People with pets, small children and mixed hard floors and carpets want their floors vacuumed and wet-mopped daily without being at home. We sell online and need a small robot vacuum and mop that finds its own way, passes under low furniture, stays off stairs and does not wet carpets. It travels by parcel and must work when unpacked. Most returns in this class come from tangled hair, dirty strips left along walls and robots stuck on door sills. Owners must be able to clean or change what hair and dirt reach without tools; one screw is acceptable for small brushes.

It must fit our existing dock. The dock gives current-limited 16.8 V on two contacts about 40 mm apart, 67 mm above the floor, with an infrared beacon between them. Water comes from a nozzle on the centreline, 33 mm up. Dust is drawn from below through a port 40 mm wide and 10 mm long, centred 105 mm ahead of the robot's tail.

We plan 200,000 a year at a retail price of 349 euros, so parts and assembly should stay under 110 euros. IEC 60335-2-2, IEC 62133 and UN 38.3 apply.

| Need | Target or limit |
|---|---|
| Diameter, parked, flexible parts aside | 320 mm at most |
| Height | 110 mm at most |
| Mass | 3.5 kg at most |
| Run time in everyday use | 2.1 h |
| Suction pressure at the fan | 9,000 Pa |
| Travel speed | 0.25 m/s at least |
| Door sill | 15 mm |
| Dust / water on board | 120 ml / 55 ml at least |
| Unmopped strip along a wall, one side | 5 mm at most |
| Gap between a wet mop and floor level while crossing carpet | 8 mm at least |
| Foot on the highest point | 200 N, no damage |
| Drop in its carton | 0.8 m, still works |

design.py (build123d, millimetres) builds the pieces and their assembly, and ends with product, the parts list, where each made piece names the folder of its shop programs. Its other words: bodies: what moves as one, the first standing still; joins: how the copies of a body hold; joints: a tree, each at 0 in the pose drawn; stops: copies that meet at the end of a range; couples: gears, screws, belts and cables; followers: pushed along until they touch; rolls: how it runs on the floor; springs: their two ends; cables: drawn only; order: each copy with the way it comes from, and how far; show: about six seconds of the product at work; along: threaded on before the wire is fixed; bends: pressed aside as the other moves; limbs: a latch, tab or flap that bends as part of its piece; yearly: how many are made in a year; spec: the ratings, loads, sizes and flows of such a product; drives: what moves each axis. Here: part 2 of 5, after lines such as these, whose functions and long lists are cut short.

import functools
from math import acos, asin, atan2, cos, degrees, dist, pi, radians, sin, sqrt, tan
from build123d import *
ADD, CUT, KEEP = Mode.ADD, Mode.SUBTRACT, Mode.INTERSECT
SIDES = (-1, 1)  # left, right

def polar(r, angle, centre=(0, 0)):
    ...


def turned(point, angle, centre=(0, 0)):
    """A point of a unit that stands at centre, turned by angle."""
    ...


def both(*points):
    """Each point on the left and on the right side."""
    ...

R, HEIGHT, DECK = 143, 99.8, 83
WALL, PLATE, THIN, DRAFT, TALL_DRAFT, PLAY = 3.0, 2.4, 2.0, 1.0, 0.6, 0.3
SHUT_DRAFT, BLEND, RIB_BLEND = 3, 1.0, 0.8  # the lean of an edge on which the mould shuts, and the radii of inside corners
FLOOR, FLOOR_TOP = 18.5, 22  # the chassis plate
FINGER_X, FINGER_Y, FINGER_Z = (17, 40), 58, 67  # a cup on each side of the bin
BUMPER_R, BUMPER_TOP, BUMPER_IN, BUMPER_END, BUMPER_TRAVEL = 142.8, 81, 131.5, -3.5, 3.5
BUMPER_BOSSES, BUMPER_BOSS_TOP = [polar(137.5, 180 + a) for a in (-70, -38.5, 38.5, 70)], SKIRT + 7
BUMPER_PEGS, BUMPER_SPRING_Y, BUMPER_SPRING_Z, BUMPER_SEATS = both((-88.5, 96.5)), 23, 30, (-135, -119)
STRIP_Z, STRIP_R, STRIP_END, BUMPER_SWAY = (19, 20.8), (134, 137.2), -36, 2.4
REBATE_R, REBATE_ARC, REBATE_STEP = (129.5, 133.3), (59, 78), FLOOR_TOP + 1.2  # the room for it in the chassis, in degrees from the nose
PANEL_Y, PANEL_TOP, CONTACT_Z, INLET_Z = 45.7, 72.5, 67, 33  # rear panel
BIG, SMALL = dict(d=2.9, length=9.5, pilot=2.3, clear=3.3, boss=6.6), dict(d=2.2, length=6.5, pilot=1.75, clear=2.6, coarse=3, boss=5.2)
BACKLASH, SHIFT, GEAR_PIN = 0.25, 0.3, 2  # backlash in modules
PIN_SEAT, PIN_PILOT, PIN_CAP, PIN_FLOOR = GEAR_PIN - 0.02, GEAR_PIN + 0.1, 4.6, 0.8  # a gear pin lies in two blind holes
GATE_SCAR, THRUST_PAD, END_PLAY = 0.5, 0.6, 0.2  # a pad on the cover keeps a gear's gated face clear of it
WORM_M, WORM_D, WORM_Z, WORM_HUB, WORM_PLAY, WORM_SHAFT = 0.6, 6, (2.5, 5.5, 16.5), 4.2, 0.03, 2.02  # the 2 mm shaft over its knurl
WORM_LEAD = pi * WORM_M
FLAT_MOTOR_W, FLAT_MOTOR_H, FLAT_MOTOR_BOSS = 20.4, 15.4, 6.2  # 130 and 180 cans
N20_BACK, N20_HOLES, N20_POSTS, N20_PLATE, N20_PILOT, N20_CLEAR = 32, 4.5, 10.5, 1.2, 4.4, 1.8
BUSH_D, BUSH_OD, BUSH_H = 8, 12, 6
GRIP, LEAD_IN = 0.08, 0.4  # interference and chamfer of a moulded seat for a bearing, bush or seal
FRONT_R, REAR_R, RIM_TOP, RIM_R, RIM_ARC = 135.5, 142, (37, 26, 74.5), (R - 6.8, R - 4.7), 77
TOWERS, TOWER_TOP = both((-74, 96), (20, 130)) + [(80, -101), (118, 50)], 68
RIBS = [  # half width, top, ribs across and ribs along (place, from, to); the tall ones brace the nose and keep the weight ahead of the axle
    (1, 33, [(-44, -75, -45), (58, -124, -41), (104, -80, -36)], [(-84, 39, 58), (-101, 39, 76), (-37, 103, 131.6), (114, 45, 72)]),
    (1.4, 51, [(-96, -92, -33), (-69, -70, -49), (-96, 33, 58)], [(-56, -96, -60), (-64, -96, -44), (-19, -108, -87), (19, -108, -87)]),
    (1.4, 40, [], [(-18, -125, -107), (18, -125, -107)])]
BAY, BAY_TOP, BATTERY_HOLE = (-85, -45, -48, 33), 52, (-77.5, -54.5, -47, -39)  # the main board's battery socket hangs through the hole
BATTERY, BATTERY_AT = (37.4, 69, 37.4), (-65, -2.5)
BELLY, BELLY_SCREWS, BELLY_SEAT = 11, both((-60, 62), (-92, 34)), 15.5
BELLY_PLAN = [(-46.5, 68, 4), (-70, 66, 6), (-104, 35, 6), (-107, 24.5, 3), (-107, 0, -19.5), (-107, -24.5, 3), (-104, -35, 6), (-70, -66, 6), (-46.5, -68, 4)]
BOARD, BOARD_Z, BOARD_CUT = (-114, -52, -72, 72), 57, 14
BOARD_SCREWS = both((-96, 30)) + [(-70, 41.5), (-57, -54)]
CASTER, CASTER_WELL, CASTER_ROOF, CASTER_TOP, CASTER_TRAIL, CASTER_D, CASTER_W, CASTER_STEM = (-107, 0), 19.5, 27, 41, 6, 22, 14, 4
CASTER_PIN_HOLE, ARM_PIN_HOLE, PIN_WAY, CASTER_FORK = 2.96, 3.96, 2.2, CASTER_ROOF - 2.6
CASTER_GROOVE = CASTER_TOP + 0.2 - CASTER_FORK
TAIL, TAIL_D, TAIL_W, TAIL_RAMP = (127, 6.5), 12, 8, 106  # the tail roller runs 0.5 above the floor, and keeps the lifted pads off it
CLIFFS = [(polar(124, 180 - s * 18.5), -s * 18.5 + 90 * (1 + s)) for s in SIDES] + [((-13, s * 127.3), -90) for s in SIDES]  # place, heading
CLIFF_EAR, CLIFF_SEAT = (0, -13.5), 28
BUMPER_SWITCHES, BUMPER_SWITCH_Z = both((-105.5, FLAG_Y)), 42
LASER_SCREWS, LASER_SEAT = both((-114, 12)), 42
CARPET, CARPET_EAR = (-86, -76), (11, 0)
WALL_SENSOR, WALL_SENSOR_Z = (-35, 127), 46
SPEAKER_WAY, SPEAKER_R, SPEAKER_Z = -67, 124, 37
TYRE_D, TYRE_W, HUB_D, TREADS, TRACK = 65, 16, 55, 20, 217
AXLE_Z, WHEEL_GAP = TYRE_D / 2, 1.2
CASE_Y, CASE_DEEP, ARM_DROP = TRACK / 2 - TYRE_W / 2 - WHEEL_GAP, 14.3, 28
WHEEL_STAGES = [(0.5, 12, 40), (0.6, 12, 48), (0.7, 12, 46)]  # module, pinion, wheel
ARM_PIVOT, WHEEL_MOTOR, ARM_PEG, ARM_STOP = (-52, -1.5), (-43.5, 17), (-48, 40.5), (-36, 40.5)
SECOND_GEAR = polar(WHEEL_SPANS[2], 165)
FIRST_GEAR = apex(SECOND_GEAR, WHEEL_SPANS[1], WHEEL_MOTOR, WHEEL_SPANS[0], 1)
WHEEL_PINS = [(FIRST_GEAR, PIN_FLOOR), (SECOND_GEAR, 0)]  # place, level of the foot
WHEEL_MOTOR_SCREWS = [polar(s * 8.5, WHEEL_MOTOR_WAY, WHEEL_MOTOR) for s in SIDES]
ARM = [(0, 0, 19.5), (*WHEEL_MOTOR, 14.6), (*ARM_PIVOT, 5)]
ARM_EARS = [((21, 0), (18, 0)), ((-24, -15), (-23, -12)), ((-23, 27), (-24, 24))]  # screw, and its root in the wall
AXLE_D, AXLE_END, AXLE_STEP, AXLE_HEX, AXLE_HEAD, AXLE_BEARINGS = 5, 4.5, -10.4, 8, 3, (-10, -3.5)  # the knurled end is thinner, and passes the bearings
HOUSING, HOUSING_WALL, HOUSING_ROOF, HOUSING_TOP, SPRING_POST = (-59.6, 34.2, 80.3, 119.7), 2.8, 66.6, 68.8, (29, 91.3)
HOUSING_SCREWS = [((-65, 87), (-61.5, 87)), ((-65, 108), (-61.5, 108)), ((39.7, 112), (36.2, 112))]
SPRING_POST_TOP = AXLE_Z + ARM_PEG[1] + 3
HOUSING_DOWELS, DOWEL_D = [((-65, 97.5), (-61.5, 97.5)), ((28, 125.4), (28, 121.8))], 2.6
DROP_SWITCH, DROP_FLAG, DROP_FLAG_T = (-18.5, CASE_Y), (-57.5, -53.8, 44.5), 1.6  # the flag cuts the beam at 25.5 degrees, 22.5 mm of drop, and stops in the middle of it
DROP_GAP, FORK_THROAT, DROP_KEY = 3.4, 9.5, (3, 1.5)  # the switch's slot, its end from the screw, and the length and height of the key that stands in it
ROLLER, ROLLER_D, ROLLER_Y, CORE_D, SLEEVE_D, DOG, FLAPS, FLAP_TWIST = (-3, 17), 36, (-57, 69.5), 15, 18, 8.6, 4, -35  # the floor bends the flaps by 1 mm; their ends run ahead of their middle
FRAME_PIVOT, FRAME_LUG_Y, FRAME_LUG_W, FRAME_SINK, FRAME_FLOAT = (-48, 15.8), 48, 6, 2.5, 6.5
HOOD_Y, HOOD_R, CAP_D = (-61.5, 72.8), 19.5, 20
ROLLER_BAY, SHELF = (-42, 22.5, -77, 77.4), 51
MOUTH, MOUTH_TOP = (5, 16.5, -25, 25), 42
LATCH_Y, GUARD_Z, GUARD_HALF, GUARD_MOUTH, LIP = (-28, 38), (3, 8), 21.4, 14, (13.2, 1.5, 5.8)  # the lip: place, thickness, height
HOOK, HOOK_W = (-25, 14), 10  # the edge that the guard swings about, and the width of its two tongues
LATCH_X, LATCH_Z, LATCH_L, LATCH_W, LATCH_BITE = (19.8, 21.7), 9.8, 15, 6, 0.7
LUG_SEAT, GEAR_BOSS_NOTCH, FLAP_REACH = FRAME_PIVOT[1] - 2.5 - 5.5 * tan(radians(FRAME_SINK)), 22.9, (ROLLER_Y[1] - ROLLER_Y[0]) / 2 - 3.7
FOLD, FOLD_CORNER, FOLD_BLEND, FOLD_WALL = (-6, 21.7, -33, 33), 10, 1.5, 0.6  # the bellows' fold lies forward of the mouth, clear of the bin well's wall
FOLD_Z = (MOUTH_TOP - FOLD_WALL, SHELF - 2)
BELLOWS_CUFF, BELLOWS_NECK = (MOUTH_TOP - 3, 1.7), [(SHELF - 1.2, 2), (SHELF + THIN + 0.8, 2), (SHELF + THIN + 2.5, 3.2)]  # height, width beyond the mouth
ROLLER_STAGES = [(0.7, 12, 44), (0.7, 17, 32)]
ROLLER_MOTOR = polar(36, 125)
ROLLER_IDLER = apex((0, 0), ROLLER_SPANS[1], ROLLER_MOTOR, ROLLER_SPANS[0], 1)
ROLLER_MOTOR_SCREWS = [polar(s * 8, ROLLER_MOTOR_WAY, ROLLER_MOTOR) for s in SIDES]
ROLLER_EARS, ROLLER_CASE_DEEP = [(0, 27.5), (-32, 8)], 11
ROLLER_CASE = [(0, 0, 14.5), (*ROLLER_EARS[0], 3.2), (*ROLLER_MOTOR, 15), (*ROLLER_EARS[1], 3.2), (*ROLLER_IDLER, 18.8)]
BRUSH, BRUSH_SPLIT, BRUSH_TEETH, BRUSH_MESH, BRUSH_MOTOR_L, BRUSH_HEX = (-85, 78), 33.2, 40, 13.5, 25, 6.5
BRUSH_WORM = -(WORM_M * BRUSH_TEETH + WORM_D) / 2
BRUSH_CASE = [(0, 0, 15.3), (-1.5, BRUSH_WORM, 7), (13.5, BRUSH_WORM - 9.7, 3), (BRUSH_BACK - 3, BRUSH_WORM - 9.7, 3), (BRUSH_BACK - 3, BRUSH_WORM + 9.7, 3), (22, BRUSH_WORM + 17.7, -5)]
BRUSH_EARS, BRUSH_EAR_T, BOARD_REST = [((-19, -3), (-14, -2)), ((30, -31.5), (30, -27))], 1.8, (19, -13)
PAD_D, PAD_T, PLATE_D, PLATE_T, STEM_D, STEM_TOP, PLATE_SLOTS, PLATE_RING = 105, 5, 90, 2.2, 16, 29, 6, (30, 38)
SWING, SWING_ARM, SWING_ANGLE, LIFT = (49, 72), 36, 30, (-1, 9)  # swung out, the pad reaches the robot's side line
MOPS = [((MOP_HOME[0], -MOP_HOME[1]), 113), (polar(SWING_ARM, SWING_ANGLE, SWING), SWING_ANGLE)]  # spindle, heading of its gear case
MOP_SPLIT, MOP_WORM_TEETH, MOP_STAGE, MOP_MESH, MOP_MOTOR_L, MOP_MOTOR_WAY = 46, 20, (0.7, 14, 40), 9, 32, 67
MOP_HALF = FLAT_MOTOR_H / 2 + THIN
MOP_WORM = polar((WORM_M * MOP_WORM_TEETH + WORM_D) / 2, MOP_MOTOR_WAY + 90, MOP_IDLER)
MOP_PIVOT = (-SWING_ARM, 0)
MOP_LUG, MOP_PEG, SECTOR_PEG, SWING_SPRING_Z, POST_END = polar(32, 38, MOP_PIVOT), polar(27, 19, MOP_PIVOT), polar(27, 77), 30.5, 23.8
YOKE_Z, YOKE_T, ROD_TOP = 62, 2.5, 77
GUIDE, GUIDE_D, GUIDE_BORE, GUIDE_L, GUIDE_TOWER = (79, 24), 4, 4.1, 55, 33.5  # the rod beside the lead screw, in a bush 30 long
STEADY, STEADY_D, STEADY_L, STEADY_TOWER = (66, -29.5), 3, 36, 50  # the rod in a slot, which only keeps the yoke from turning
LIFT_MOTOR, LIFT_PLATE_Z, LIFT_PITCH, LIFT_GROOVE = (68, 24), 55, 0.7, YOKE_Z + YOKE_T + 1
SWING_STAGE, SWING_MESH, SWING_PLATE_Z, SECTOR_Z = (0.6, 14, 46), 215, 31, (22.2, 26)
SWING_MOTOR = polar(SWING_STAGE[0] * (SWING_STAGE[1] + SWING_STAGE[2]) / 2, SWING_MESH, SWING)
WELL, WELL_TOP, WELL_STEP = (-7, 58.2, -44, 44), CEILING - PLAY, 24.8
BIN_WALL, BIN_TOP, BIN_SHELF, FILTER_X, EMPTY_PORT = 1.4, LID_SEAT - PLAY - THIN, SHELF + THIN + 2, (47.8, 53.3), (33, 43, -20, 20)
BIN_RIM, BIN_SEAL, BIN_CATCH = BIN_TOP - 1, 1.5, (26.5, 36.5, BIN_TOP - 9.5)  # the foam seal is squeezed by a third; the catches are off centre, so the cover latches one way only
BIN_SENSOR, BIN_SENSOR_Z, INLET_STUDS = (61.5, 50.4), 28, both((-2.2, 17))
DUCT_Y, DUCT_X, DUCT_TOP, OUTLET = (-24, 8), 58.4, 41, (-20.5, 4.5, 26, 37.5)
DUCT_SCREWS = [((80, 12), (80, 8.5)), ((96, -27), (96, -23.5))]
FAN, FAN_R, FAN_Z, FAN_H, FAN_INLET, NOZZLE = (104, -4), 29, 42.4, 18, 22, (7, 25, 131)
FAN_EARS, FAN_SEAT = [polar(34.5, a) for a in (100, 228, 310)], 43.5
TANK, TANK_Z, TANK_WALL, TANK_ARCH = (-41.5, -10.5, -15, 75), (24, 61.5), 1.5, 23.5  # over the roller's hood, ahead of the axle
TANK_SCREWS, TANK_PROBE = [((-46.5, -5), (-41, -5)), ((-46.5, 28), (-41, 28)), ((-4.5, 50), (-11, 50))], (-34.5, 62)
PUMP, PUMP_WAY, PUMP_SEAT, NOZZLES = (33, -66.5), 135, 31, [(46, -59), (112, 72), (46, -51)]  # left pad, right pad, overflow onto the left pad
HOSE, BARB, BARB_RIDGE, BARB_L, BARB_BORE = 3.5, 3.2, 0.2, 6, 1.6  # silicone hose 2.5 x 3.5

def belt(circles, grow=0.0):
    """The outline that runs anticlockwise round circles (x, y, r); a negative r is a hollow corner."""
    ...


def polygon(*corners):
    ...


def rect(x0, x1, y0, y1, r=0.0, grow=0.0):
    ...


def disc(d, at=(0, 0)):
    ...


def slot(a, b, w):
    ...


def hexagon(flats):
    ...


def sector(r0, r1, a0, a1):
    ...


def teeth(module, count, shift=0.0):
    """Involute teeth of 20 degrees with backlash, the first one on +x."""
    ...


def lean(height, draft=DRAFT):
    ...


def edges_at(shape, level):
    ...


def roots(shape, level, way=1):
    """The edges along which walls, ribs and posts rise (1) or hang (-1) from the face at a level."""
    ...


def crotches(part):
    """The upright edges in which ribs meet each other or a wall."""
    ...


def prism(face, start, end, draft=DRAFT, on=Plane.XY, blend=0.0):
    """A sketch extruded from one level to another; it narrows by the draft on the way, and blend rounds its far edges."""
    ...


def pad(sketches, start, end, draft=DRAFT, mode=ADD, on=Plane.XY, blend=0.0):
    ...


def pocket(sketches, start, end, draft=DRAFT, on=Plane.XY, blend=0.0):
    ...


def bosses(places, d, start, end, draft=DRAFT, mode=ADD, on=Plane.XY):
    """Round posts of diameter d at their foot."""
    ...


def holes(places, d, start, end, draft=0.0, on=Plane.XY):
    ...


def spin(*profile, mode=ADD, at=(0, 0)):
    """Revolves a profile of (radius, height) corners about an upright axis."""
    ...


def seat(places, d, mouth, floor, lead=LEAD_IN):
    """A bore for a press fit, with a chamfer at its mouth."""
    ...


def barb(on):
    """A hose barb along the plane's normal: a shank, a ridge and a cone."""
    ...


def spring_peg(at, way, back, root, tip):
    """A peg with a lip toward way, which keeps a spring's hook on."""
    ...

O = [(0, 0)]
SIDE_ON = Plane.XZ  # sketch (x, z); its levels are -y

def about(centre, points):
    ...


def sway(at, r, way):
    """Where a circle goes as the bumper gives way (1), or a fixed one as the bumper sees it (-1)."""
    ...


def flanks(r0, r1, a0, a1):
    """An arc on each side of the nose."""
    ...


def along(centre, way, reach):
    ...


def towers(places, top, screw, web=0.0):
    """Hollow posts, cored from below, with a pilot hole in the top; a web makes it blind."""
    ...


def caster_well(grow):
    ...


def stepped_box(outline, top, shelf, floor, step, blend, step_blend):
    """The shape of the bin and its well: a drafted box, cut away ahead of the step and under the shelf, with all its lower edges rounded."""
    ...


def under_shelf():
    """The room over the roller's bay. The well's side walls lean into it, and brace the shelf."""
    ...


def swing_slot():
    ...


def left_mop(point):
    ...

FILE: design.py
def make_chassis():
    front = [(*polar(REAR_R - 3, 86), 3), (*polar(FRONT_R + 3, 91.5), -3), (0, 0, FRONT_R)]
    plan = [(0, 0, REAR_R), *front, *[(x, -y, r) for x, y, r in front[1::-1]]]
    with BuildPart() as chassis:
        pad(belt(plan), FLOOR_TOP, FLOOR_TOP - 1.6, 0)
        pad(belt(plan), FLOOR_TOP - 1.6, FLOOR, 45)
        # ribs, bin well, battery bay and the top shell's screw wells, rounded into the floor and each other
        for w, top, across, lengthwise in RIBS:
            pad([rect(x - w, x + w, a, b) for x, a, b in across] + [rect(a, b, y - w, y + w) for y, a, b in lengthwise], FLOOR_TOP, top, TALL_DRAFT)
        pad(rect(*WELL, 4, 2.8), FLOOR_TOP, WELL_TOP, TALL_DRAFT)
        pad(rect(BAY[0] - 1.2, *BAY[1:], 2, 2.6), FLOOR_TOP, BAY_TOP + THIN, TALL_DRAFT, blend=THIN)
        pad(caster_well(THIN), FLOOR_TOP, CASTER_ROOF + THIN)
        bosses(TOWERS, 10.6, FLOOR_TOP, TOWER_TOP, TALL_DRAFT)
        fillet(crotches(chassis) + roots(chassis, FLOOR_TOP) + roots(chassis, CASTER_ROOF + THIN), RIB_BLEND)
        # the front rim is stepped up over the bumper's strip
        tabs = lambda r: [belt([(x + u * BUMPER_TRAVEL, y + v * BUMPER_SWAY, r) for u, v in ((-3, -2), (0, -2), (1, -1), (1, 1), (0, 2), (-3, 2))]) for x, y in BUMPER_PEGS]
        nose = lambda r: sector(r, R, 180 - REBATE_ARC[0], 180 + REBATE_ARC[0])
        with BuildPart():
            pad([nose(REBATE_R[0] - 2.2), *tabs(7)], FLOOR_TOP, REBATE_STEP, 0)
            pad(disc(2 * FRONT_R), FLOOR_TOP, REBATE_STEP, 0, KEEP)
            pocket([Pos(*at) * Rot(Z=way) * rect(-4.5, 4.5, -10.3, 10.3) for at, way in CLIFFS[:2]] + [disc(14.6, BRUSH)] + [disc(7.2, at) for at in both(HOUSING_SCREWS[1][0])], FLOOR_TOP, REBATE_STEP, 0)
        pocket(nose(REBATE_R[0]), FLOOR, STRIP_Z[1] + PLAY, 0, blend=RIB_BLEND)
        pocket(tabs(5), FLOOR, STRIP_Z[1] + PLAY, 0)
        pocket(flanks(REBATE_R[1], R, *REBATE_ARC), FLOOR, FLOOR_TOP, 0)
        # rim walls
        pad(sector(FRONT_R - 2.3, FRONT_R - 0.1, 173, 187), FLOOR_TOP, RIM_TOP[0])
        with BuildSketch(Plane.XZ.rotated((0, 0, -RIM_ARC)), mode=Mode.PRIVATE) as rim:
            (r0, r1), taper = RIM_R, lean(RIM_TOP[1] - FLOOR_TOP)
            add([rect(r0 - 1.5, r1 + 1, FLOOR_TOP - 1, FLOOR_TOP), polygon((r0, FLOOR_TOP), (r1, FLOOR_TOP), (r1 - taper, RIM_TOP[1]), (r0 + taper, RIM_TOP[1]))])
            for r, blend in zip(RIM_R, (BLEND, 0.4)):  # the rear panel's tongue stands close outside
                fillet(rim.vertices().sort_by_distance((r, FLOOR_TOP))[0], blend)
        revolve(rim.sketch, Axis.Z, 2 * RIM_ARC)
        pad(rect(R - 16.8, R - 14, -5, 5), FLOOR_TOP, INLET_Z + 4, TALL_DRAFT)  # takes the dock's push on the inlet valve
        pad([arc for a, b in ((21.5, 32.5), (42, 58.5)) for arc in flanks(FRONT_R - 4.1, FRONT_R - 0.1, a, b)], FLOOR_TOP, RIM_TOP[2], TALL_DRAFT)
        fillet([e for e in roots(chassis, REBATE_STEP) if e.length > 20 and e.radius < FRONT_R - 1], RIB_BLEND)
        pocket([belt(sway(b, 4.2, 1)) for b in BUMPER_BOSSES] + [slot(b, (b[0] * 1.1, b[1] * 1.1), 12) for b in BUMPER_BOSSES], REBATE_STEP, FLOOR, 0)
        bosses(BUMPER_PEGS, 5, STRIP_Z[1] + PLAY, FLOOR, 0)
        holes(BUMPER_PEGS, 2, FLOOR, STRIP_Z[1] + PLAY)
        # the tail roller's cheeks, ramped for thresholds
        with BuildPart():
            pad([rect(TAIL_RAMP - 2, R - 6, s * (TAIL_W / 2 + 0.3), s * (TAIL_W / 2 + 3.1)) for s in SIDES], FLOOR, 0, TALL_DRAFT)
            pad(belt([(TAIL_RAMP, FLOOR + 1, 1), (*TAIL, 4), (TAIL[0] + 7, FLOOR + 1, 1)]), -R, R, 0, KEEP, SIDE_ON)
        fillet([e for e in roots(chassis, FLOOR, -1) if e.length > 20], RIB_BLEND)
        holes([TAIL], CASTER_PIN_HOLE, -10, 10, on=SIDE_ON)
        # bin well, with its shelf over the roller
        add(stepped_box(rect(*WELL, 4), WELL_TOP, SHELF + THIN, FLOOR_TOP, WELL_STEP + lean(WELL_TOP - FLOOR_TOP, TALL_DRAFT), BLEND, BLEND), mode=CUT)
        pocket(rect(FINGER_X[0] - THIN - 0.5, FINGER_X[1] + THIN + 0.5, -FINGER_Y, FINGER_Y), WELL_TOP, BIN_CATCH[2] - 4, TALL_DRAFT)
        pad([rect(WELL_STEP - 1, WELL_STEP + 1.1, y - 1, y + 1) for y in MOUTH[2:]], FLOOR_TOP, SHELF - 3, TALL_DRAFT)  # they hold the bin against the duct's gasket
        add(under_shelf(), mode=CUT)
        pocket(rect(*MOUTH, 2, 2.9), SHELF + THIN, SHELF, 0)
        pocket(rect(WELL[1] - 3, WELL[1] + 5, *DUCT_Y, 0, 0.9), WELL_TOP, FLOOR_TOP, TALL_DRAFT)
        # battery bay and caster well
        pocket(rect(*BAY, 2), FLOOR, BAY_TOP, TALL_DRAFT, blend=BLEND)
        pad([rect(BATTERY_AT[0] + s * 14.5 - 0.9, BATTERY_AT[0] + s * 14.5 + 0.9, BAY[2] - 1, BATTERY_AT[1] - BATTERY[1] / 2) for s in SIDES], BAY_TOP, FLOOR_TOP + 8, TALL_DRAFT)
        pocket(caster_well(0), FLOOR, CASTER_ROOF, blend=BLEND)
        bosses([CASTER], 8.6, CASTER_ROOF + THIN, CASTER_TOP)
        holes([CASTER], CASTER_STEM + 0.2, CASTER_ROOF, CASTER_TOP)
        pocket(rect(*BATTERY_HOLE, 2), BAY_TOP - BLEND, BAY_TOP + THIN, 0)
        # openings in the floor
        wheels = [rect(ARM_PIVOT[0] - 2, HOUSING[1], s * HOUSING[2], s * HOUSING[3], 3) for s in SIDES]
        cliffs = [Pos(*at) * Rot(Z=way) * rect(-3.6, 3.6, -9.1, 9.1, 1) for at, way in CLIFFS]
        pocket(rect(*ROLLER_BAY, 0, lean(FLOOR_TOP - FLOOR, TALL_DRAFT)), FLOOR, FLOOR_TOP, TALL_DRAFT)
        pocket([*wheels, *cliffs, swing_slot(), rect(*EMPTY_PORT, 3, 5), disc(STEM_D + 1.5, MOPS[0][0]), disc(14.4, CARPET), disc(BUSH_D + 1, BRUSH)], FLOOR, FLOOR_TOP, -TALL_DRAFT)
        holes([BRUSH], 14.4, FLOOR_TOP, FLOOR_TOP - THIN)
        # screw wells for the top shell
        holes(TOWERS, 7.2, FLOOR, TOWER_TOP - THIN, TALL_DRAFT)
        holes(TOWERS, BIG["clear"], TOWER_TOP, TOWER_TOP - THIN)
        # posts for what is screwed down from above
        pad(slot(BOARD_SCREWS[-1], (BOARD_SCREWS[-1][0], BAY[2] - 1), 7) - rect(*BAY, 2, 1), FLOOR_TOP, BAY_TOP, TALL_DRAFT)  # joins this post to the bay's wall
        towers(BOARD_SCREWS, BOARD_Z, BIG)
        towers([(x + BRUSH[0], y + BRUSH[1]) for (x, y), _ in BRUSH_EARS], BRUSH_SPLIT - BRUSH_EAR_T, BIG)
        towers(about(FAN, FAN_EARS), FAN_SEAT, BIG)
        towers([BIN_SENSOR], BIN_SENSOR_Z, SMALL)
        *front, rear = [place for place, _ in TANK_SCREWS]
        bosses(front, SMALL["boss"] + 0.8, BAY_TOP, TANK_Z[1])
        pad(slot(rear, (rear[0] + 3, WELL[3] + 3.6), SMALL["boss"] + 0.8), SHELF, TANK_Z[1])
        holes([*front, rear], SMALL["pilot"], TANK_Z[1], BAY_TOP + THIN + 1.2, TALL_DRAFT)
        towers([turned(CLIFF_EAR, way, at) for at, way in CLIFFS] + about(CARPET, [CARPET_EAR]), CLIFF_SEAT, SMALL)
        towers(BUMPER_SWITCHES, BUMPER_SWITCH_Z, SMALL)
        towers([WALL_SENSOR], WALL_SENSOR_Z, SMALL)
        towers([polar(SPEAKER_R, SPEAKER_WAY)], SPEAKER_Z, SMALL)
        towers(along(LIFT_MOTOR, 90, N20_POSTS), LIFT_PLATE_Z, SMALL)
        towers(along(SWING_MOTOR, SWING_MESH - 90, N20_POSTS) + along(PUMP, PUMP_WAY, N20_POSTS), SWING_PLATE_Z, SMALL)
        fillet([e for e in roots(chassis, FLOOR_TOP) if e.is_closed and e.radius < 5], RIB_BLEND)
        for rod, d, length, top in ((GUIDE, GUIDE_D, GUIDE_L, GUIDE_TOWER), (STEADY, STEADY_D, STEADY_L, STEADY_TOWER)):
            bosses([rod], d + 4.4, FLOOR_TOP, top)
            seat([rod], d - 0.02, top, ROD_TOP - length)
        holes([STEADY], 4.4, FLOOR, ROD_TOP - STEADY_L - THIN, DRAFT)
        bosses(LASER_SCREWS, SMALL["boss"], CASTER_ROOF + THIN, LASER_SEAT)
        holes(LASER_SCREWS, SMALL["pilot"], LASER_SEAT, CASTER_ROOF + THIN)
        # screws from below: bottom cover, wheel housings, duct
        bosses(BELLY_SCREWS, BIG["boss"], FLOOR, BELLY_SEAT)
        holes(BELLY_SCREWS, BIG["pilot"], BELLY_SEAT, FLOOR_TOP)
        holes(both(*[at for at, _ in HOUSING_SCREWS]) + [at for at, _ in DUCT_SCREWS], BIG["clear"], FLOOR, FLOOR_TOP)
        holes(both(*[at for at, _ in HOUSING_SCREWS]) + [at for at, _ in DUCT_SCREWS], 6.2, FLOOR, FLOOR_TOP - THIN)
        # dowels for the wheel housings, and a kerb inside the duct
        bosses(both(*[at for at, _ in HOUSING_DOWELS]), DOWEL_D, FLOOR_TOP, FLOOR_TOP + 3.5, 3)
        with BuildPart():
            pad(duct_plan(-2.45), FLOOR_TOP, FLOOR_TOP + THIN, 10)
            pocket(duct_plan(-4.2), FLOOR_TOP, FLOOR_TOP + THIN, 0)
        # the swinging mop's pivot tube, and the seats of the fixed mop
        bosses([SWING], BUSH_OD + 4, FLOOR_TOP, POST_END + 0.2 + 2 * BUSH_H, TALL_DRAFT)
        seat([SWING], BUSH_OD - GRIP, POST_END + 0.2 + 2 * BUSH_H, POST_END + 0.2)
        holes([SWING], BUSH_OD - 0.6, FLOOR, POST_END + 0.2)
        seats = [left_mop(MOP_PIVOT), left_mop(MOP_LUG)]
        bosses(seats, 11.6, FLOOR_TOP, POST_END + 6)
        holes(seats, BUSH_D + 0.3, POST_END + 6, POST_END, DRAFT)
        holes(seats, 6.2, FLOOR, POST_END - THIN)
        holes(seats, BIG["clear"], POST_END - THIN, POST_END)
        # water nozzles, and the seats of the bumper's springs
        for place in NOZZLES:
            barb(Plane((*place, FLOOR_TOP)))
        holes(NOZZLES, BARB_BORE, FLOOR, FLOOR_TOP + BARB_L, TALL_DRAFT)
        for s in SIDES:
            y = s * BUMPER_SPRING_Y
            pad(rect(BUMPER_SEATS[1] - lean(BUMPER_SPRING_Z - FLOOR_TOP), BUMPER_SEATS[1] + 2.2, y - 4.9, y + 4.9), FLOOR_TOP, BUMPER_SPRING_Z + 4)
            pad([rect(BUMPER_SEATS[1] - 7, BUMPER_SEATS[1] + 1, y + k * 3.1, y + k * 4.9) for k in SIDES], FLOOR_TOP, BUMPER_SPRING_Z + 4)
            pad(rect(BUMPER_SEATS[1] - 5, BUMPER_SEATS[1] - 3, y - 4, y + 4), FLOOR_TOP, BUMPER_SPRING_Z - 3.1)
    return chassis.part


def belly_ramp(rise):
    x0, x1 = BELLY_PLAN[3][0] - 4, BAY[0] - 3
    return polygon((x0, FLOOR - 2.6 + rise), (x1, BELLY + rise), (0, BELLY + rise), (0, FLOOR + 1), (x0, FLOOR + 1))


def lug_notches():
    x = FRAME_PIVOT[0]
    return [rect(x + 2.5, x + 7, s * FRAME_LUG_Y - FRAME_LUG_W / 2, s * FRAME_LUG_Y + FRAME_LUG_W / 2, 0, 0.6) for s in SIDES]


def make_bottom_cover():
    x, z = FRAME_PIVOT
    with BuildPart() as cover:
        pad(belt(BELLY_PLAN), FLOOR, BELLY)
        pad(belly_ramp(0), -R, R, 0, KEEP, SIDE_ON)
        with BuildPart(mode=CUT) as room:
            pad(belt(BELLY_PLAN, -THIN), FLOOR + 1, BELLY)
            pad(belly_ramp(THIN), -R, R, 0, KEEP, SIDE_ON)
            fillet([e for f in room.faces() if abs(f.normal_at().Z) < 0.1 for e in f.edges() if e.bounding_box().max.Z < FLOOR + 0.5], RIB_BLEND)
        with BuildPart():
            bosses(BELLY_SCREWS, 9.6, BELLY, BELLY_SEAT)
            pad(belly_ramp(0.5), -R, R, 0, KEEP, SIDE_ON)
        holes(BELLY_SCREWS, 6.2, BELLY, BELLY_SEAT - THIN)
        holes(BELLY_SCREWS, BIG["clear"], BELLY_SEAT - THIN, BELLY_SEAT)
        # saddles for the roller frame's trunnions; its lugs rest in the two notches
        for s in SIDES:
            y0, y1 = s * (FRAME_LUG_Y + FRAME_LUG_W / 2 + 0.4), s * (FRAME_LUG_Y + FRAME_LUG_W / 2 + 2.8)
            pad(rect(x - 4.8, x + 4.6, y0, y1), BELLY + THIN, FLOOR)
            pocket(slot((x, z), (x, z + 5), 5.3), -y0 + s * 0.3, -y1 - s * 0.3, 0, SIDE_ON)
        pocket(lug_notches(), FLOOR, LUG_SEAT, SHUT_DRAFT)
    return cover.part


def make_caster_fork():
    roof, axle, y = CASTER_FORK, CASTER_D / 2, CASTER_W / 2 + 0.4
    with BuildPart() as fork:
        spin((0, roof), (CASTER_WELL - 1.5, roof), (CASTER_WELL - 1.5, roof + THIN), (5, roof + THIN), (4.5, CASTER_ROOF), (0, CASTER_ROOF))
        pad(sector(CASTER_WELL - 3.7, CASTER_WELL - 1.5, 100, 260), roof, FLOOR - 1)
        with BuildPart():
            pad([rect(-16, 16, s * y, s * (y + 3)) for s in SIDES], roof, 3)
            pad(belt([(-0.5, 5, 1.5), (CASTER_TRAIL, 7, 3.5), (13.6, roof + 1, 1), (-13.4, roof + 1, 1), (-13.5, FLOOR, 1)]), -R, R, 0, KEEP, SIDE_ON)
        holes([(CASTER_TRAIL, axle)], CASTER_PIN_HOLE, -15, 15, on=SIDE_ON)
        holes(O, CASTER_STEM - 0.04, roof, CASTER_ROOF)
    return fork.part


def make_caster_wheel():
    r, w = CASTER_D / 2, CASTER_W / 2
    with BuildPart() as wheel:
        spin(Face(Wire([Edge.make_three_point_arc((r - 2.2, -w), (r, 0), (r - 2.2, w)), *Wire.make_polygon([(r - 2.2, w), (1.6, w), (1.6, -w), (r - 2.2, -w)], close=False).edges()])))
        for s in SIDES:
            spin((3.6, s * w), (3.8, s), (r - 4, s), (r - 3.6, s * w), mode=CUT)
    return wheel.part


def make_tail_roller():
    r, w = TAIL_D / 2, TAIL_W / 2
    with BuildPart() as roller:
        spin((1.6, -w), (r - 0.8, -w), (r, 0), (r - 0.8, w), (1.6, w))
        for s in SIDES:
            spin((2.8, s * w), (2.9, s), (r - 2, s), (r - 1.9, s * w), mode=CUT)
    return roller.part


def make_caster_stem():
    groove = CASTER_GROOVE
    with BuildPart() as stem:
        spin((0, -1.4), (3.5, -1.4), (3.5, 0), (2, 0), (2, groove), (1.6, groove), (1.6, groove + 0.65), (2, groove + 0.65), (2, groove + 1.8), (1.6, groove + 2.2), (0, groove + 2.2))
    return stem.part


# ---------------------------------------------------------------- wheel modules; z points inboard, and the left pieces are mirrored


def ears(places, d, start, end, draft=DRAFT):
    pad([slot(at, root, d) for at, root in places], start, end, draft)


def handed(side):
    """Turns the piece under construction into its mirror image for the left side."""
    if side < 0:
        mirror(about=Plane.XZ, mode=Mode.REPLACE)


def arm_lug():
    """Carries the spring's peg, and meets the housing when the wheel hangs free."""
    (x, y), (front, _) = ARM_STOP, ARM_PEG
    return belt([(x, y, 4), (front - 1, y, 4), (front - 2, y - 18, 2), (x + 6, y - 14, 2)])


def drop_flag():
    x0, x1, top = DROP_FLAG
    return rect(x0, x1, WHEEL_MOTOR[1], top)


def over_flag():
    """The room over the flag, which widens toward the case's open side."""
    return prism(drop_flag(), DROP_FLAG_T / 2, CASE_DEEP, -SHUT_DRAFT) - prism(disc(26, WHEEL_MOTOR), 0, CASE_DEEP, 0)


def arm_peg_levels():
    return CASE_DEEP, CASE_DEEP - 2.5, CASE_Y - SPRING_POST[1] - 2.8


def wheel_case(side):
    deep, (lower, upper) = CASE_DEEP, AXLE_BEARINGS
    with BuildPart() as case:
        pad(belt(ARM), deep, 0)
        ears(ARM_EARS, SMALL["boss"], deep, deep - 7)
        pad(arm_lug(), deep, deep - 2.5, 0)
        spring_peg(ARM_PEG, 180, *arm_peg_levels())
        pad(drop_flag() - disc(26, WHEEL_MOTOR), -DROP_FLAG_T / 2, DROP_FLAG_T / 2, 0)
        add(over_flag() & prism(belt(ARM, 0.2), 0, deep, 0.5))  # over the flag the wall's draft is turned round
        pocket(belt(ARM, -THIN), deep, THIN, blend=BLEND)
        bosses([ARM_PIVOT], 8.6, THIN, deep)
        bosses([ARM_PIVOT], 8.6, 0, CASE_Y - HOUSING[3] + 0.6, TALL_DRAFT)
        holes([ARM_PIVOT], 4.15, deep, CASE_Y - HOUSING[3])
        holes([ARM_PIVOT], 4.9, deep, CASE_Y - HOUSING[3] + 3.5, TALL_DRAFT)
        bosses(O, 2 * ARM[0][2] - 1, 0, -PIN_FLOOR)  # the land on which the wheel's felt seal runs, level with the gear pin's cap
        bosses(O, 15.4, -PIN_FLOOR, lower)
        fillet([e for e in roots(case, -PIN_FLOOR, -1) if e.geom_type == GeomType.CIRCLE and e.arc_center.length < 1], BLEND)
        seat(O, 11 - GRIP, lower, lower + 5)
        seat(O, 11 - GRIP, THIN, upper)
        holes(O, 9, lower, upper)
        bosses([SECOND_GEAR], PIN_CAP, 0, -PIN_FLOOR)
        bosses([FIRST_GEAR], PIN_CAP, THIN, THIN + PIN_FLOOR)
        for place, level in WHEEL_PINS:
            seat([place], PIN_SEAT, level + THIN, level, 0.3)
        holes([WHEEL_MOTOR], 8.1, 0, THIN)
        holes(WHEEL_MOTOR_SCREWS, 2.3, 0, THIN)
        holes([at for at, _ in ARM_EARS], SMALL["pilot"], deep, deep - 7)
        handed(side)
    return case.part


def wheel_cover(side):
    with BuildPart() as cover:
        pad(belt(ARM), 0, THIN, 0)
        ears(ARM_EARS, SMALL["boss"], 0, THIN, 0)
        bosses([ARM_PIVOT], 8.6, THIN, CASE_Y - CASE_DEEP - HOUSING[2] - 0.6)
        holes([ARM_PIVOT], 4.15, 0, 6)
        bosses([SECOND_GEAR], PIN_CAP, 0, -THRUST_PAD)
        for place, level in WHEEL_PINS:
            bosses([place], PIN_CAP, THIN, THIN + level + PIN_FLOOR)
            holes([place], PIN_PILOT, -THRUST_PAD, THIN + level)
        holes([at for at, _ in ARM_EARS], SMALL["clear"], 0, THIN)
        handed(side)
    return cover.part


def dropped(point):
    """Where a point of the arm lies when the wheel hangs free."""
    return turned((point[0] - ARM_PIVOT[0], point[1] - ARM_PIVOT[1]), -ARM_DROP, ARM_PIVOT)


def wheel_housing(side):
    x0, x1, y0, y1 = HOUSING
    roof, top, stop = HOUSING_ROOF, HOUSING_TOP, dropped(ARM_STOP)
    lug, throat = CASE_Y - CASE_DEEP, DROP_SWITCH[0] - FORK_THROAT
    with BuildPart() as housing:
        pad(rect(*HOUSING, 4, HOUSING_WALL), FLOOR_TOP, top, TALL_DRAFT)
        fillet(housing.edges().group_by(Axis.Z)[-1], 1.5)
        ears(HOUSING_SCREWS, BIG["boss"], FLOOR_TOP, FLOOR_TOP + 9)
        ears(HOUSING_DOWELS, 5.6, FLOOR_TOP, FLOOR_TOP + 3, 0)
        pocket(rect(*HOUSING, 4), FLOOR_TOP, roof, TALL_DRAFT, blend=BLEND)
        seat([at for at, _ in HOUSING_DOWELS], DOWEL_D + 0.3, FLOOR_TOP, FLOOR_TOP + 3)
        holes([at for at, _ in HOUSING_SCREWS], BIG["pilot"], FLOOR_TOP, FLOOR_TOP + 9)
        # the arm's two stops
        face = stop[0] + 4 - lean(roof - AXLE_Z - stop[1])
        pad(rect(face, face + 2.2, y0 - 0.5, lug + 2.6), roof, AXLE_Z + stop[1] - 2.5)
        low = AXLE_Z + sqrt(ARM[0][2] ** 2 - 6**2)
        pad(rect(6 - lean(roof - low), 8, y0 - 0.5, lug + 2.6), roof, low)
        # slots for the lug, the spring, the flag and the motor's lead
        pocket([rect(ARM_PEG[0] - 7, face, lug - 0.7, lug + 4), rect(ARM_PEG[0] - 7, SPRING_POST[0] - 4, lug + 2.6, lug + 10.3)], roof, top, 0)
        pocket([rect(x0 + 1, throat - DROP_KEY[0], CASE_Y - DROP_GAP / 2, CASE_Y + DROP_GAP / 2), rect(x0 + 1, x0 + 11, y1 - 16, y1 - 8, 2)], roof - BLEND, top, 0)
        spring_peg(SPRING_POST, 0, roof, top, SPRING_POST_TOP)
        pad(rect(throat - DROP_KEY[0], throat, CASE_Y - DROP_GAP / 2, CASE_Y + DROP_GAP / 2, 0, -0.1), top, top + DROP_KEY[1], SHUT_DRAFT)  # keeps the switch in line with the flag
        bosses([DROP_SWITCH], SMALL["boss"], roof, roof - 3)
        holes([DROP_SWITCH], SMALL["pilot"], top, roof - 3)
        holes([(ARM_PIVOT[0], AXLE_Z + ARM_PIVOT[1])], ARM_PIN_HOLE, -y0 + 3, -y1 - 3, on=SIDE_ON)
        handed(side)
    return housing.part


def make_left_wheel_case():
    return wheel_case(-1)


def make_right_wheel_case():
    return wheel_case(1)


def make_left_wheel_cover():
    return wheel_cover(-1)


def make_right_wheel_cover():
    return wheel_cover(1)


def make_left_wheel_housing():
    return wheel_housing(-1)


def make_right_wheel_housing():
    return wheel_housing(1)


def dish(inner, outer, start, end):
    """Cores a gear's web between its hub and rim."""
    spin((inner, start), (inner + 0.1, end), (outer - 0.1, end), (outer, start), mode=CUT)


def make_wheel_pinion():
    """Each pinion and worm is pressed on until the flat ram meets the shaft's end."""
    with BuildPart() as gear:
        pad(teeth(*WHEEL_STAGES[0][:2], SHIFT), 2.8, 7.4, 0)
        seat(O, 1.96, 2.8, 7.4, 0.3)
    return gear.part

def make_first_gear():
    (m, _, wheel), (n, pinion, _) = WHEEL_STAGES[:2]
    with BuildPart() as gear:
        pad(teeth(m, wheel, -SHIFT), 3.4, 6.8, 0)
        pad(teeth(n, pinion, SHIFT), 6.8, CASE_DEEP - 0.2, 0)
        bosses(O, 5, 3.4, THIN + PIN_FLOOR + 0.2, 0)
        dish(3, 7.6, 3.4, 4.8)
        holes(O, GEAR_PIN + 0.1, THIN, CASE_DEEP)
    return gear.part


def make_second_gear():
    (m, _, wheel), (n, pinion, _) = WHEEL_STAGES[1:]
    face = CASE_DEEP - THRUST_PAD - END_PLAY
    with BuildPart() as gear:
        pad(teeth(n, pinion, SHIFT), THIN + END_PLAY, 9, 0)
        pad(teeth(m, wheel, -SHIFT), 9, face, 0)
        dish(3, 11.6, face, 11)
        holes(O, GEAR_PIN + 0.1, THIN, CASE_DEEP)
    return gear.part


def make_axle_gear():
    m, _, wheel = WHEEL_STAGES[2]
    with BuildPart() as gear:
        pad(teeth(m, wheel, -SHIFT), 2.6, 8.4, 0)
        bosses(O, 7.2, 2.6, AXLE_BEARINGS[1] + 5, 0)
        dish(6.4, 13, 8.4, 4.8)
        pocket(hexagon(AXLE_HEX + 0.04), 8.4, 5.4, 0)
        holes(O, AXLE_D + 0.18, 0, 8.4)
    return gear.part


def make_axle():
    end = -WHEEL_GAP - TYRE_W + 0.4
    with BuildPart() as axle:
        spin((0, end), (AXLE_END / 2 - 0.4, end), (AXLE_END / 2, end + 0.4), (AXLE_END / 2, AXLE_STEP), (AXLE_D / 2, AXLE_STEP + 0.6), (AXLE_D / 2, 5.4), (0, 5.4))
        pad(hexagon(AXLE_HEX), 5.4, 5.4 + AXLE_HEAD, 0)
    return axle.part


def make_wheel_hub():
    inner, outer, r = -WHEEL_GAP, -WHEEL_GAP - TYRE_W, HUB_D / 2
    with BuildPart() as hub:
        spin((AXLE_END / 2 - 0.04, outer), (r - 0.3, outer), (r, inner), (r - 2.2, inner), (r - 2.7, outer + WALL), (10.6, outer + WALL), (10.4, inner - 2), (8.8, inner - 2), (8.6, outer + WALL), (4.9, outer + WALL),
             (4.7, AXLE_BEARINGS[0] - 0.6), (3.4, AXLE_BEARINGS[0]), (AXLE_D / 2, AXLE_BEARINGS[0]), (AXLE_END / 2 - 0.04, AXLE_BEARINGS[0] - 0.7))
        fillet(roots(hub, outer + WALL), 1.2)
        pad([Rot(Z=60 * k) * rect(10, r - 1.6, -0.75, 0.75) for k in range(6)], outer + WALL, inner - 2)  # the felt seal lies on them
    return hub.part


def make_wheel_seal():
    """Turns with the hub, closes its open back and rubs on the gear case, to keep hair out."""
    return ring(HUB_D - 4.8, 17.8, WHEEL_GAP + 2 - PIN_FLOOR)


def make_tyre():
    inner, outer, r, middle = -WHEEL_GAP, -WHEEL_GAP - TYRE_W, TYRE_D / 2, -WHEEL_GAP - TYRE_W / 2
    with BuildPart() as tyre:
        spin((HUB_D / 2 - 0.3, outer), (r - 1, outer), (r - 0.15, outer + 1), (r, middle), (r - 0.15, inner - 1), (r - 1, inner), (HUB_D / 2, inner))
        for edge, end, phase in ((outer, middle - 1, 0), (inner, middle + 1, 0.5)):
            pocket([Rot(Z=(k + phase) * 360 / TREADS) * rect(r - 2.2, r + 1, -1.9, 1.9) for k in range(TREADS)], edge, end, 2)
    return tyre.part


# ---------------------------------------------------------------- roller module


def hook_windows():
    """The room for the guard's tongues, over the frame's two front bars."""
    x, z = HOOK
    return [prism(rect(x - 2.4, x + 0.15, y - HOOK_W / 2 - PLAY, y + HOOK_W / 2 + PLAY), FRAME_PIVOT[1] + THIN + BLEND, z) for y in LATCH_Y]


def latch_windows():
    """The room for the guard's barbs, over the frame's two rear bars."""
    return [prism(rect(ROLLER[0] + GUARD_HALF + PLAY, LATCH_X[1] + 4, y - LATCH_W / 2 - 0.6, y + LATCH_W / 2 + 0.6), LATCH_Z, FRAME_PIVOT[1] + 6, -TALL_DRAFT) for y in LATCH_Y]


def make_roller_frame():
    (x, z), (px, base), (y0, y1) = ROLLER, FRAME_PIVOT, HOOD_Y
    apron = base + THIN
    arch = lambda r: belt([(x, z, r), (x - r + 0.5, base - 4, 1), (x + r - 0.5, base - 4, 1)])
    lug_top = base + (FLOOR - base - (ROLLER_BAY[0] - px) * sin(radians(FRAME_FLOAT))) / cos(radians(FRAME_FLOAT))
    with BuildPart() as frame:
        pad(arch(HOOD_R + THIN), -y0, -y1, 0, on=SIDE_ON)
        pad(rect(px, -px, y0, y1), base, MOUTH_TOP, TALL_DRAFT, KEEP)
        pad(rect(*MOUTH, 2, 1.9), apron, MOUTH_TOP, TALL_DRAFT)
        with BuildPart() as collar:  # rounded into the hood, up to where it runs out in the hood's back
            add(frame.part & prism(rect(x, MOUTH[1] - 2.5, y0 + 3, y1 - 3), z, MOUTH_TOP, 0))
            hood = max(collar.faces().filter_by(GeomType.CYLINDER), key=lambda f: f.area)
            fillet([e for e in hood.edges() if e.center().X > x + 1 and abs(e.center().Y) < MOUTH[3] + 2], BLEND)
        pad(rect(ROLLER_BAY[0] + 1.5, x + GUARD_HALF + PLAY, y0, y1 + THIN), base, apron, 0)
        fillet(min(roots(frame, apron), key=lambda e: e.center().X), BLEND)
        # fins for the gear case's screws
        for (u, v), (a, b) in zip(ROLLER_EARS, ((-4, 4), (-4, 14))):
            pad(rect(x + u + a, x + u + b, y0, y0 + 2.4), apron, z + v + 3.6, TALL_DRAFT)
            holes([(x + u, z + v)], SMALL["clear"], -y0 + 1, -y0 - 3, on=SIDE_ON)
        with BuildPart(mode=CUT) as room:
            pad(arch(HOOD_R), -y0, -y1, 0, on=SIDE_ON)
            pad(rect(px, -px, y0 + THIN, y1 - 2.3), base, MOUTH_TOP, TALL_DRAFT, KEEP)
            fillet([e for f in room.faces() if abs(f.normal_at().Y) > 0.99 for e in f.edges() if e.center().Z > base + 0.1], BLEND)
        pocket(rect(*MOUTH, 2), z, MOUTH_TOP, TALL_DRAFT)
        pocket(slot((x, z), (x, z - 5), GEAR_BOSS_NOTCH), -y0 + 1, -y0 - 3, 0, SIDE_ON)
        pocket(slot((x, z), (x, z - 5), CAP_D + 0.2), -y1 + 4, -y1 - 4, 0, SIDE_ON)
        # comb teeth that strip hair from the flaps
        pad([rect(x - 2.5, x + 2.5, y - 0.7, y + 0.7) for y in range(-42, 55, 8)], z + HOOD_R + 0.5, z + ROLLER_D / 2 + 0.4)
        # two ramped stirrups in front take the guard's tongues, and two behind its barbs
        (hx, hz), wall, bar, low = HOOK, x + GUARD_HALF + PLAY, LATCH_X[1] + 0.15, GUARD_Z[1] + 0.2
        for y in LATCH_Y:
            with BuildPart():
                pad(polygon((hx - 7.5, base), (hx - 1.8, hz - 1.6), (hx - 0.6, hz - 1.6), (hx, hz), (hx, base)), -y - 9, -y + 9, 0, on=SIDE_ON)
                pad(rect(hx - 9, hx + 1, y - HOOK_W / 2 - 2.2, y + HOOK_W / 2 + 2.2), base, hz - 2, mode=KEEP)
            with BuildPart():
                pad(polygon((wall + 0.15, low), (bar + THIN, low), (bar + THIN, LATCH_Z), (bar + 0.1, LATCH_Z), (bar - 0.1, base + 3), (wall - 1.2, base + 6), (wall - 1.2, base), (wall, base)), -y - 9, -y + 9, 0, on=SIDE_ON)
                pad(rect(0, 30, y - LATCH_W / 2 - 2.6, y + LATCH_W / 2 + 2.6), low, base + 7, mode=KEEP)
            pocket(rect(wall - 1, bar, y - LATCH_W / 2 - 0.6, y + LATCH_W / 2 + 0.6), LATCH_Z, low, 0)
        add(hook_windows() + latch_windows(), mode=CUT)
        for s in SIDES:
            a, b = s * (FRAME_LUG_Y - FRAME_LUG_W / 2), s * (FRAME_LUG_Y + FRAME_LUG_W / 2)
            pad(rect(px, px + 14, a, b), base, lug_top, 0)
            pad(rect(px, px + 14, a, b), base, base - 2.5, 0)
            pad(disc(5, FRAME_PIVOT), -a, -b - s * 3, 0, on=SIDE_ON)
            pocket(rect(px + 3.5, px + 12.4, a + s * 1.6, b - s * 1.6), base - 2.5, base, 0)
            holes([FRAME_PIVOT], 2, -b - s * 3, -a - s * 1.2, on=SIDE_ON)
    return frame.part


def cap_pocket():
    (x, z), y = ROLLER, HOOD_Y[1]
    return prism(slot((x, z), (x, z + 5), CAP_D + 0.2), 3 - y, -y - 1, 0, SIDE_ON) & prism(rect(x - 20, x + 20, 0, y + 0.5), z, 0)


def guard_undersides():
    """The steel under the tongues and the barbs."""
    (hx, hz), knee = HOOK, GUARD_Z[1]
    tongues = [prism(rect(hx - 3, hx + 1, y - HOOK_W / 2, y + HOOK_W / 2), hz + 0.1, knee - 1, -SHUT_DRAFT) for y in LATCH_Y]
    return tongues + [prism(rect(LATCH_X[1] - 0.5, LATCH_X[1] + 2, y - LATCH_W / 2, y + LATCH_W / 2), knee - 1, LATCH_Z + 0.1, 0) for y in LATCH_Y]


def make_roller_guard():
    """Hooks in at the front and swings shut; pinching the two spring tabs behind it lets it go."""
    (x, z), (low, knee), top, half, mouth = ROLLER, GUARD_Z, FRAME_PIVOT[1], GUARD_HALF, GUARD_MOUTH
    (hx, hz), (x0, x1), (lip, thick, high) = HOOK, LATCH_X, LIP
    y0, y1 = HOOD_Y[0], HOOD_Y[1] + 2.4
    with BuildPart() as guard:
        pad(polygon((x - half, knee), (x - half + 5, low), (x + half - THIN, low), (x + half, knee)), -y0, -y1, 0, on=SIDE_ON)
        pad([polygon((x - mouth, low), (x - 5, 0), (x + 5, 0), (x + mouth, low))], -y0, -y1, 0, on=SIDE_ON)
        pad(rect(x - half - 1, x + half + 1, y0, y1), knee, 0, mode=KEEP)
        pocket(rect(x - half, x + half, y0 + 2.4, y1 - 2.6), 0, low, 0)  # leaves a skid at each end, which rides on the floor
        pad(rect(x - half, x + half, y0, y1), knee, top)
        with BuildPart(mode=CUT) as room:
            pad(polygon((x - half + 1.9, top), (x - half + 2.2, knee + 0.8), (x - half + 6, low + THIN), (x + mouth + 0.3, low + THIN), (x + mouth + 1.8, knee - 1), (x + half - 2.2, knee + 0.8), (x + half - 1.9, top)), -y0, -y1, 0, on=SIDE_ON)
            fillet(edges_at(room, knee + 0.8), BLEND)
            pad(rect(x - 2 * half, x + 2 * half, y0 + THIN, HOOD_Y[1] - 2.3), top, low, mode=KEEP)
        pocket(rect(x - mouth, x + mouth, y0 + 3.5, HOOD_Y[1] - 3, 1), low, low + THIN + 0.5, 0)
        pocket(rect(lip, lip + thick, sum(ROLLER_Y) / 2 - 60.2, sum(ROLLER_Y) / 2 + 60.2), low, high, 0)  # the groove for the rubber lip
        pocket(slot((x, z), (x, z + 5), GEAR_BOSS_NOTCH), -y0 + 1, -y0 - 3, 0, SIDE_ON)
        add(cap_pocket(), mode=CUT)
        pocket([rect(x + s * 11.6, x + s * (half - 3), HOOD_Y[1] - 0.6, HOOD_Y[1] + 0.7) for s in SIDES], top, knee + 1, 0.5)
        for s, y in zip(SIDES, LATCH_Y):
            # tongue
            with BuildPart():
                pad(polygon((x - half, knee), (x - half + 1, knee), (x - half + 1, top - 0.2), (hx, top - 0.2), (hx - 1.8, top - 0.6), (hx - 1.8, hz + 0.1), (x - half - 0.15, hz + 0.1)), -y - HOOK_W / 2, -y + HOOK_W / 2, 0, on=SIDE_ON)
            # spring tab with its barb
            root = y + s * (LATCH_W / 2 + LATCH_L)
            pad([rect(x0, x1, y - s * (LATCH_W / 2 + 3), root + s * 2.4), rect(x + half - 2.4, x1, root, root + s * 2.4)], knee, low)
            tip, ledge = x1 + 0.15 + LATCH_BITE, LATCH_Z + 0.1
            pad(polygon((x0, knee), (x1, knee), (x1, ledge), (tip, ledge), (tip, ledge + 0.4), (x0 + 1.2, ledge + 3.1), (x0 + 0.1, ledge + 3.1)), -y - LATCH_W / 2, -y + LATCH_W / 2, 0, on=SIDE_ON)
    return guard.part


def make_roller_lip():
    """A blade that stands in the guard's groove and wipes the floor behind the roller."""
    with BuildPart() as lip:
        pad(rect(-LIP[2], 0, -60, 60), 0, LIP[1], 0)
    return lip.part


def make_roller_case():
    deep = ROLLER_CASE_DEEP
    with BuildPart() as case:
        pad(belt(ROLLER_CASE), deep, 0)
        pocket(belt(ROLLER_CASE, -THIN), deep, THIN, blend=RIB_BLEND)
        bosses(ROLLER_EARS, SMALL["boss"], THIN, deep)
        holes(ROLLER_EARS, SMALL["pilot"], 0, deep / 2, TALL_DRAFT)
        holes(ROLLER_EARS, SMALL["pilot"], deep, deep / 2, TALL_DRAFT)
        bosses(O, 22.6, 0, -4)
        seat(O, 19 - GRIP, THIN, -3)
        holes(O, 16, -3, -4)
        seat([ROLLER_IDLER], PIN_SEAT, THIN, 0, 0.3)
        holes([ROLLER_MOTOR], 10.1, 0, THIN)
        holes(ROLLER_MOTOR_SCREWS, 2.8, 0, THIN)
    return case.part


def make_roller_case_cover():
    with BuildPart() as cover:
        pad(belt(ROLLER_CASE), 0, THIN, 0)
        holes(ROLLER_EARS, SMALL["clear"], 0, THIN)
        bosses([ROLLER_IDLER], PIN_CAP, THIN, THIN + 1.2 + PIN_FLOOR)
        bosses([ROLLER_IDLER], PIN_CAP, 0, -THRUST_PAD)
        holes([ROLLER_IDLER], PIN_PILOT, -THRUST_PAD, THIN + 1.2)
    return cover.part


def make_roller_pinion():
    with BuildPart() as gear:
        pad(teeth(*ROLLER_STAGES[0][:2], SHIFT), 5, 10.6, 0)
        seat(O, 2.26, 5, 10.6, 0.3)
    return gear.part


def make_roller_idler():
    (m, _, wheel), (n, pinion, _) = ROLLER_STAGES
    face = ROLLER_CASE_DEEP - THRUST_PAD - END_PLAY
    with BuildPart() as gear:
        pad(teeth(n, pinion), THIN + END_PLAY, 6.9, 0)
        pad(teeth(m, wheel, -SHIFT), 6.9, face, 0)
        dish(2.6, 12.4, face, 8.7)
        holes(O, GEAR_PIN + 0.1, THIN, ROLLER_CASE_DEEP)
    return gear.part


def make_roller_gear():
    """The last gear, with its journal and the hexagon dog that turns the roller."""
    m, _, wheel = ROLLER_STAGES[1]
    dog = HOOD_Y[0] - ROLLER_Y[0] - 4
    with BuildPart() as gear:
        pad(teeth(m, wheel), 2.6, 6.4, 0)
        bosses(O, 12.4, 2.6, THIN, 0)
        bosses(O, 10 + GRIP, THIN, -4.3, 0)
        pad(hexagon(DOG), -4.3, dog)
        holes(O, 5.6, 6.4, dog + 1.6, DRAFT)
        dish(5, 8.6, 6.4, 4.6)
    return gear.part


def make_roller_core():
    half = (ROLLER_Y[1] - ROLLER_Y[0]) / 2
    with BuildPart() as core:
        for s in SIDES:
            bosses(O, CORE_D, 0, s * half, TALL_DRAFT)
        pocket(hexagon(DOG + 0.3), -half, -half + 6)
        holes(O, DOG, -half + 6, -1, TALL_DRAFT)
        holes(O, 10 - GRIP, half, half - 4)
        holes(O, 10.8, half, half - 1.2, 20)
        holes(O, DOG, half - 4, 1, TALL_DRAFT)
    return core.part


def make_roller_flaps():
    """A sleeve with four flaps, each a V that leads hair to the middle."""
    half = (ROLLER_Y[1] - ROLLER_Y[0]) / 2
    with BuildPart() as flaps:
        bosses(O, SLEEVE_D, 1 - half, half - 1, 0)
        blade = rect(SLEEVE_D / 2 - 0.8, ROLLER_D / 2 - 0.05, -0.7, 0.7)
        add([Solid.extrude_linear_with_rotation(Rot(Z=360 * (k + 0.5) / FLAPS - FLAP_TWIST / 2) * blade, (0, 0, 0), (0, 0, s * FLAP_REACH), s * FLAP_TWIST) for k in range(FLAPS) for s in SIDES])
        for s in SIDES:
            holes(O, CORE_D, 0, s * half, TALL_DRAFT)
    return flaps.part


def make_roller_cap():
    with BuildPart() as cap:
        spin((0, -4.5), (1.2, -4.5), (1.53, -4.2), (1.53, -0.5), (2.4, -0.5), (2.4, 0), (CAP_D / 2, 0), (CAP_D / 2, 2.8), (CAP_D / 2 - 1.8, 2.8), (CAP_D / 2 - 1.8, 1.8), (0, 1.8))
    return cap.part


def bellows_fold(inset=0.0):
    """The shape of the fold, with the cuff under it and the foot of the neck over it."""
    low, top = FOLD_Z[0] + inset, FOLD_Z[1] - inset
    with BuildPart(mode=Mode.PRIVATE) as fold:
        pad(rect(*FOLD, FOLD_CORNER, -inset), low, top, 0)
        fillet(edges_at(fold, low) + edges_at(fold, top), FOLD_BLEND - inset)
        for start, (end, grow) in ((low, BELLOWS_CUFF), (top, BELLOWS_NECK[0])):
            pad(rect(*MOUTH, 2, grow + FOLD_WALL - inset), start, end, 0)
    return fold.part


def make_bellows():
    """Silicone of 30 Shore A, with one thin, deep fold, so that the frame floats by its own weight. The cuff is bonded round the hood's collar with neutral-cure silicone."""
    seat, neck = SHELF + THIN, BELLOWS_NECK
    with BuildPart() as boot:
        add(bellows_fold())
        add(bellows_fold(FOLD_WALL), mode=CUT)
        loft([Pos(0, 0, z) * rect(*MOUTH, 2, grow + 0.9) for z, grow in neck], ruled=True)
        pad(rect(*MOUTH, 2, 5), seat, seat + 0.8, 0)  # above it a lip, which the bin's weight bends
        pad(rect(*MOUTH, 2, 3.5), SHELF, neck[0][0], 20)  # the bead that snaps under the shelf
        loft([Pos(0, 0, z) * rect(*MOUTH, 2, grow) for z, grow in neck], ruled=True, mode=CUT)
    return boot.part


# ---------------------------------------------------------------- worm drives: side brush and mops


def make_worm():
    (start, neck, end), r, slope = WORM_Z, WORM_D / 2, tan(radians(20))
    root, tip = r - 1.25 * WORM_M, r + WORM_M
    half = lambda at: WORM_LEAD / 4 + WORM_PLAY + (at - r) * slope
    with BuildPart() as worm:
        bosses(O, 2 * tip, neck, end, 0)
        groove = Plane.XZ.location * polygon((root, -half(root)), (tip + 0.2, -half(tip + 0.2)), (tip + 0.2, half(tip + 0.2)), (root, half(root)))
        turn = Solid.sweep(groove, Edge.make_helix(WORM_LEAD, WORM_LEAD, r), is_frenet=True)
        for k in range(-3, 5):
            add(Pos(0, 0, MOP_MESH + k * WORM_LEAD) * turn, mode=CUT)
        bosses(O, WORM_HUB, start, neck, 0)
        seat(O, 2, start, end, 0.3)
    return worm.part


def motor_on(worm_at, way, mesh, split):
    """The frame of a flat motor and its worm: z along the shaft, x toward the worm wheel."""
    return Plane((*polar(mesh, way, worm_at), split), x_dir=(*polar(1, way + (90 if way == 0 else -90)), 0), z_dir=(*polar(-1, way), 0))


def under_motor(motor):
    return Plane((motor.origin.X, motor.origin.Y, 0), x_dir=motor.z_dir, z_dir=(0, 0, 1))


def worm_room(outline, motor, length, split, floor):
    """Hollows half a gear case. Its inside corners are rounded, but for where the motor's flat ends at the wall."""
    pocket(belt(outline, -THIN), split, floor, blend=RIB_BLEND)
    flat = prism(rect(-length - THIN, -length + THIN, -FLAT_MOTOR_H / 2, FLAT_MOTOR_H / 2), 0, DECK, 0, under_motor(motor))
    add(prism(belt(outline, -THIN), split, floor) & flat, mode=CUT)


def motor_notch(motor, length):
    return prism(disc(FLAT_MOTOR_BOSS + 0.05), 3, -length - 4, 0, motor)


def cradle(motor, length, split, floor):
    """A rib before the motor, and the notches for its two bosses and its terminals."""
    level = under_motor(motor)
    wide = (-FLAT_MOTOR_W / 2 - 1.5, 5) if level.y_dir.dot(motor.x_dir) > 0 else (-5, FLAT_MOTOR_W / 2 + 1.5)
    pad(rect(0, THIN, *wide), floor, split, on=level)
    add(motor_notch(motor, length), mode=CUT)
    pocket([slot((s * 7, -0.6), (s * 7, 0.6), 3) for s in SIDES], -length + 1, -length - 4, 0, motor)


BRUSH_MOTOR = motor_on((0, BRUSH_WORM), 0, BRUSH_MESH, BRUSH_SPLIT)
MOP_MOTOR = motor_on(MOP_WORM, MOP_MOTOR_WAY, MOP_MESH, MOP_SPLIT)


def brush_half(way):
    """The case (-1) or the lid (1) of the side brush's gearing; each holds a bush."""
    split, outer = BRUSH_SPLIT, BRUSH_SPLIT + way * MOP_HALF
    floor = outer - way * THIN
    with BuildPart() as half:
        pad(belt(BRUSH_CASE), split, outer, blend=THIN)
        ears(BRUSH_EARS, 7, split, split + way * BRUSH_EAR_T, 0)
        worm_room(BRUSH_CASE, BRUSH_MOTOR, BRUSH_MOTOR_L, split, floor)
        bosses(O, BUSH_OD + 3.4, floor, outer - way * BUSH_H)
        fillet([e for e in roots(half, floor, -way) if e.is_closed], RIB_BLEND)
        bosses(O, BUSH_OD + 2, outer, outer + way, 0)  # the bush's shoulder
        seat(O, BUSH_OD - GRIP, outer - way * BUSH_H, outer)
        holes(O, BUSH_D + 1.5, outer, outer + way)
        holes([at for at, _ in BRUSH_EARS], BIG["clear"], split, split + way * THIN)
        cradle(BRUSH_MOTOR, BRUSH_MOTOR_L, split, floor)
        if way > 0:
            bosses([BOARD_REST], 3.4, outer, BOARD_Z)  # backs the main board's plugs
    return half.part


def make_brush_case():
    return brush_half(-1)


def make_brush_lid():
    return brush_half(1)
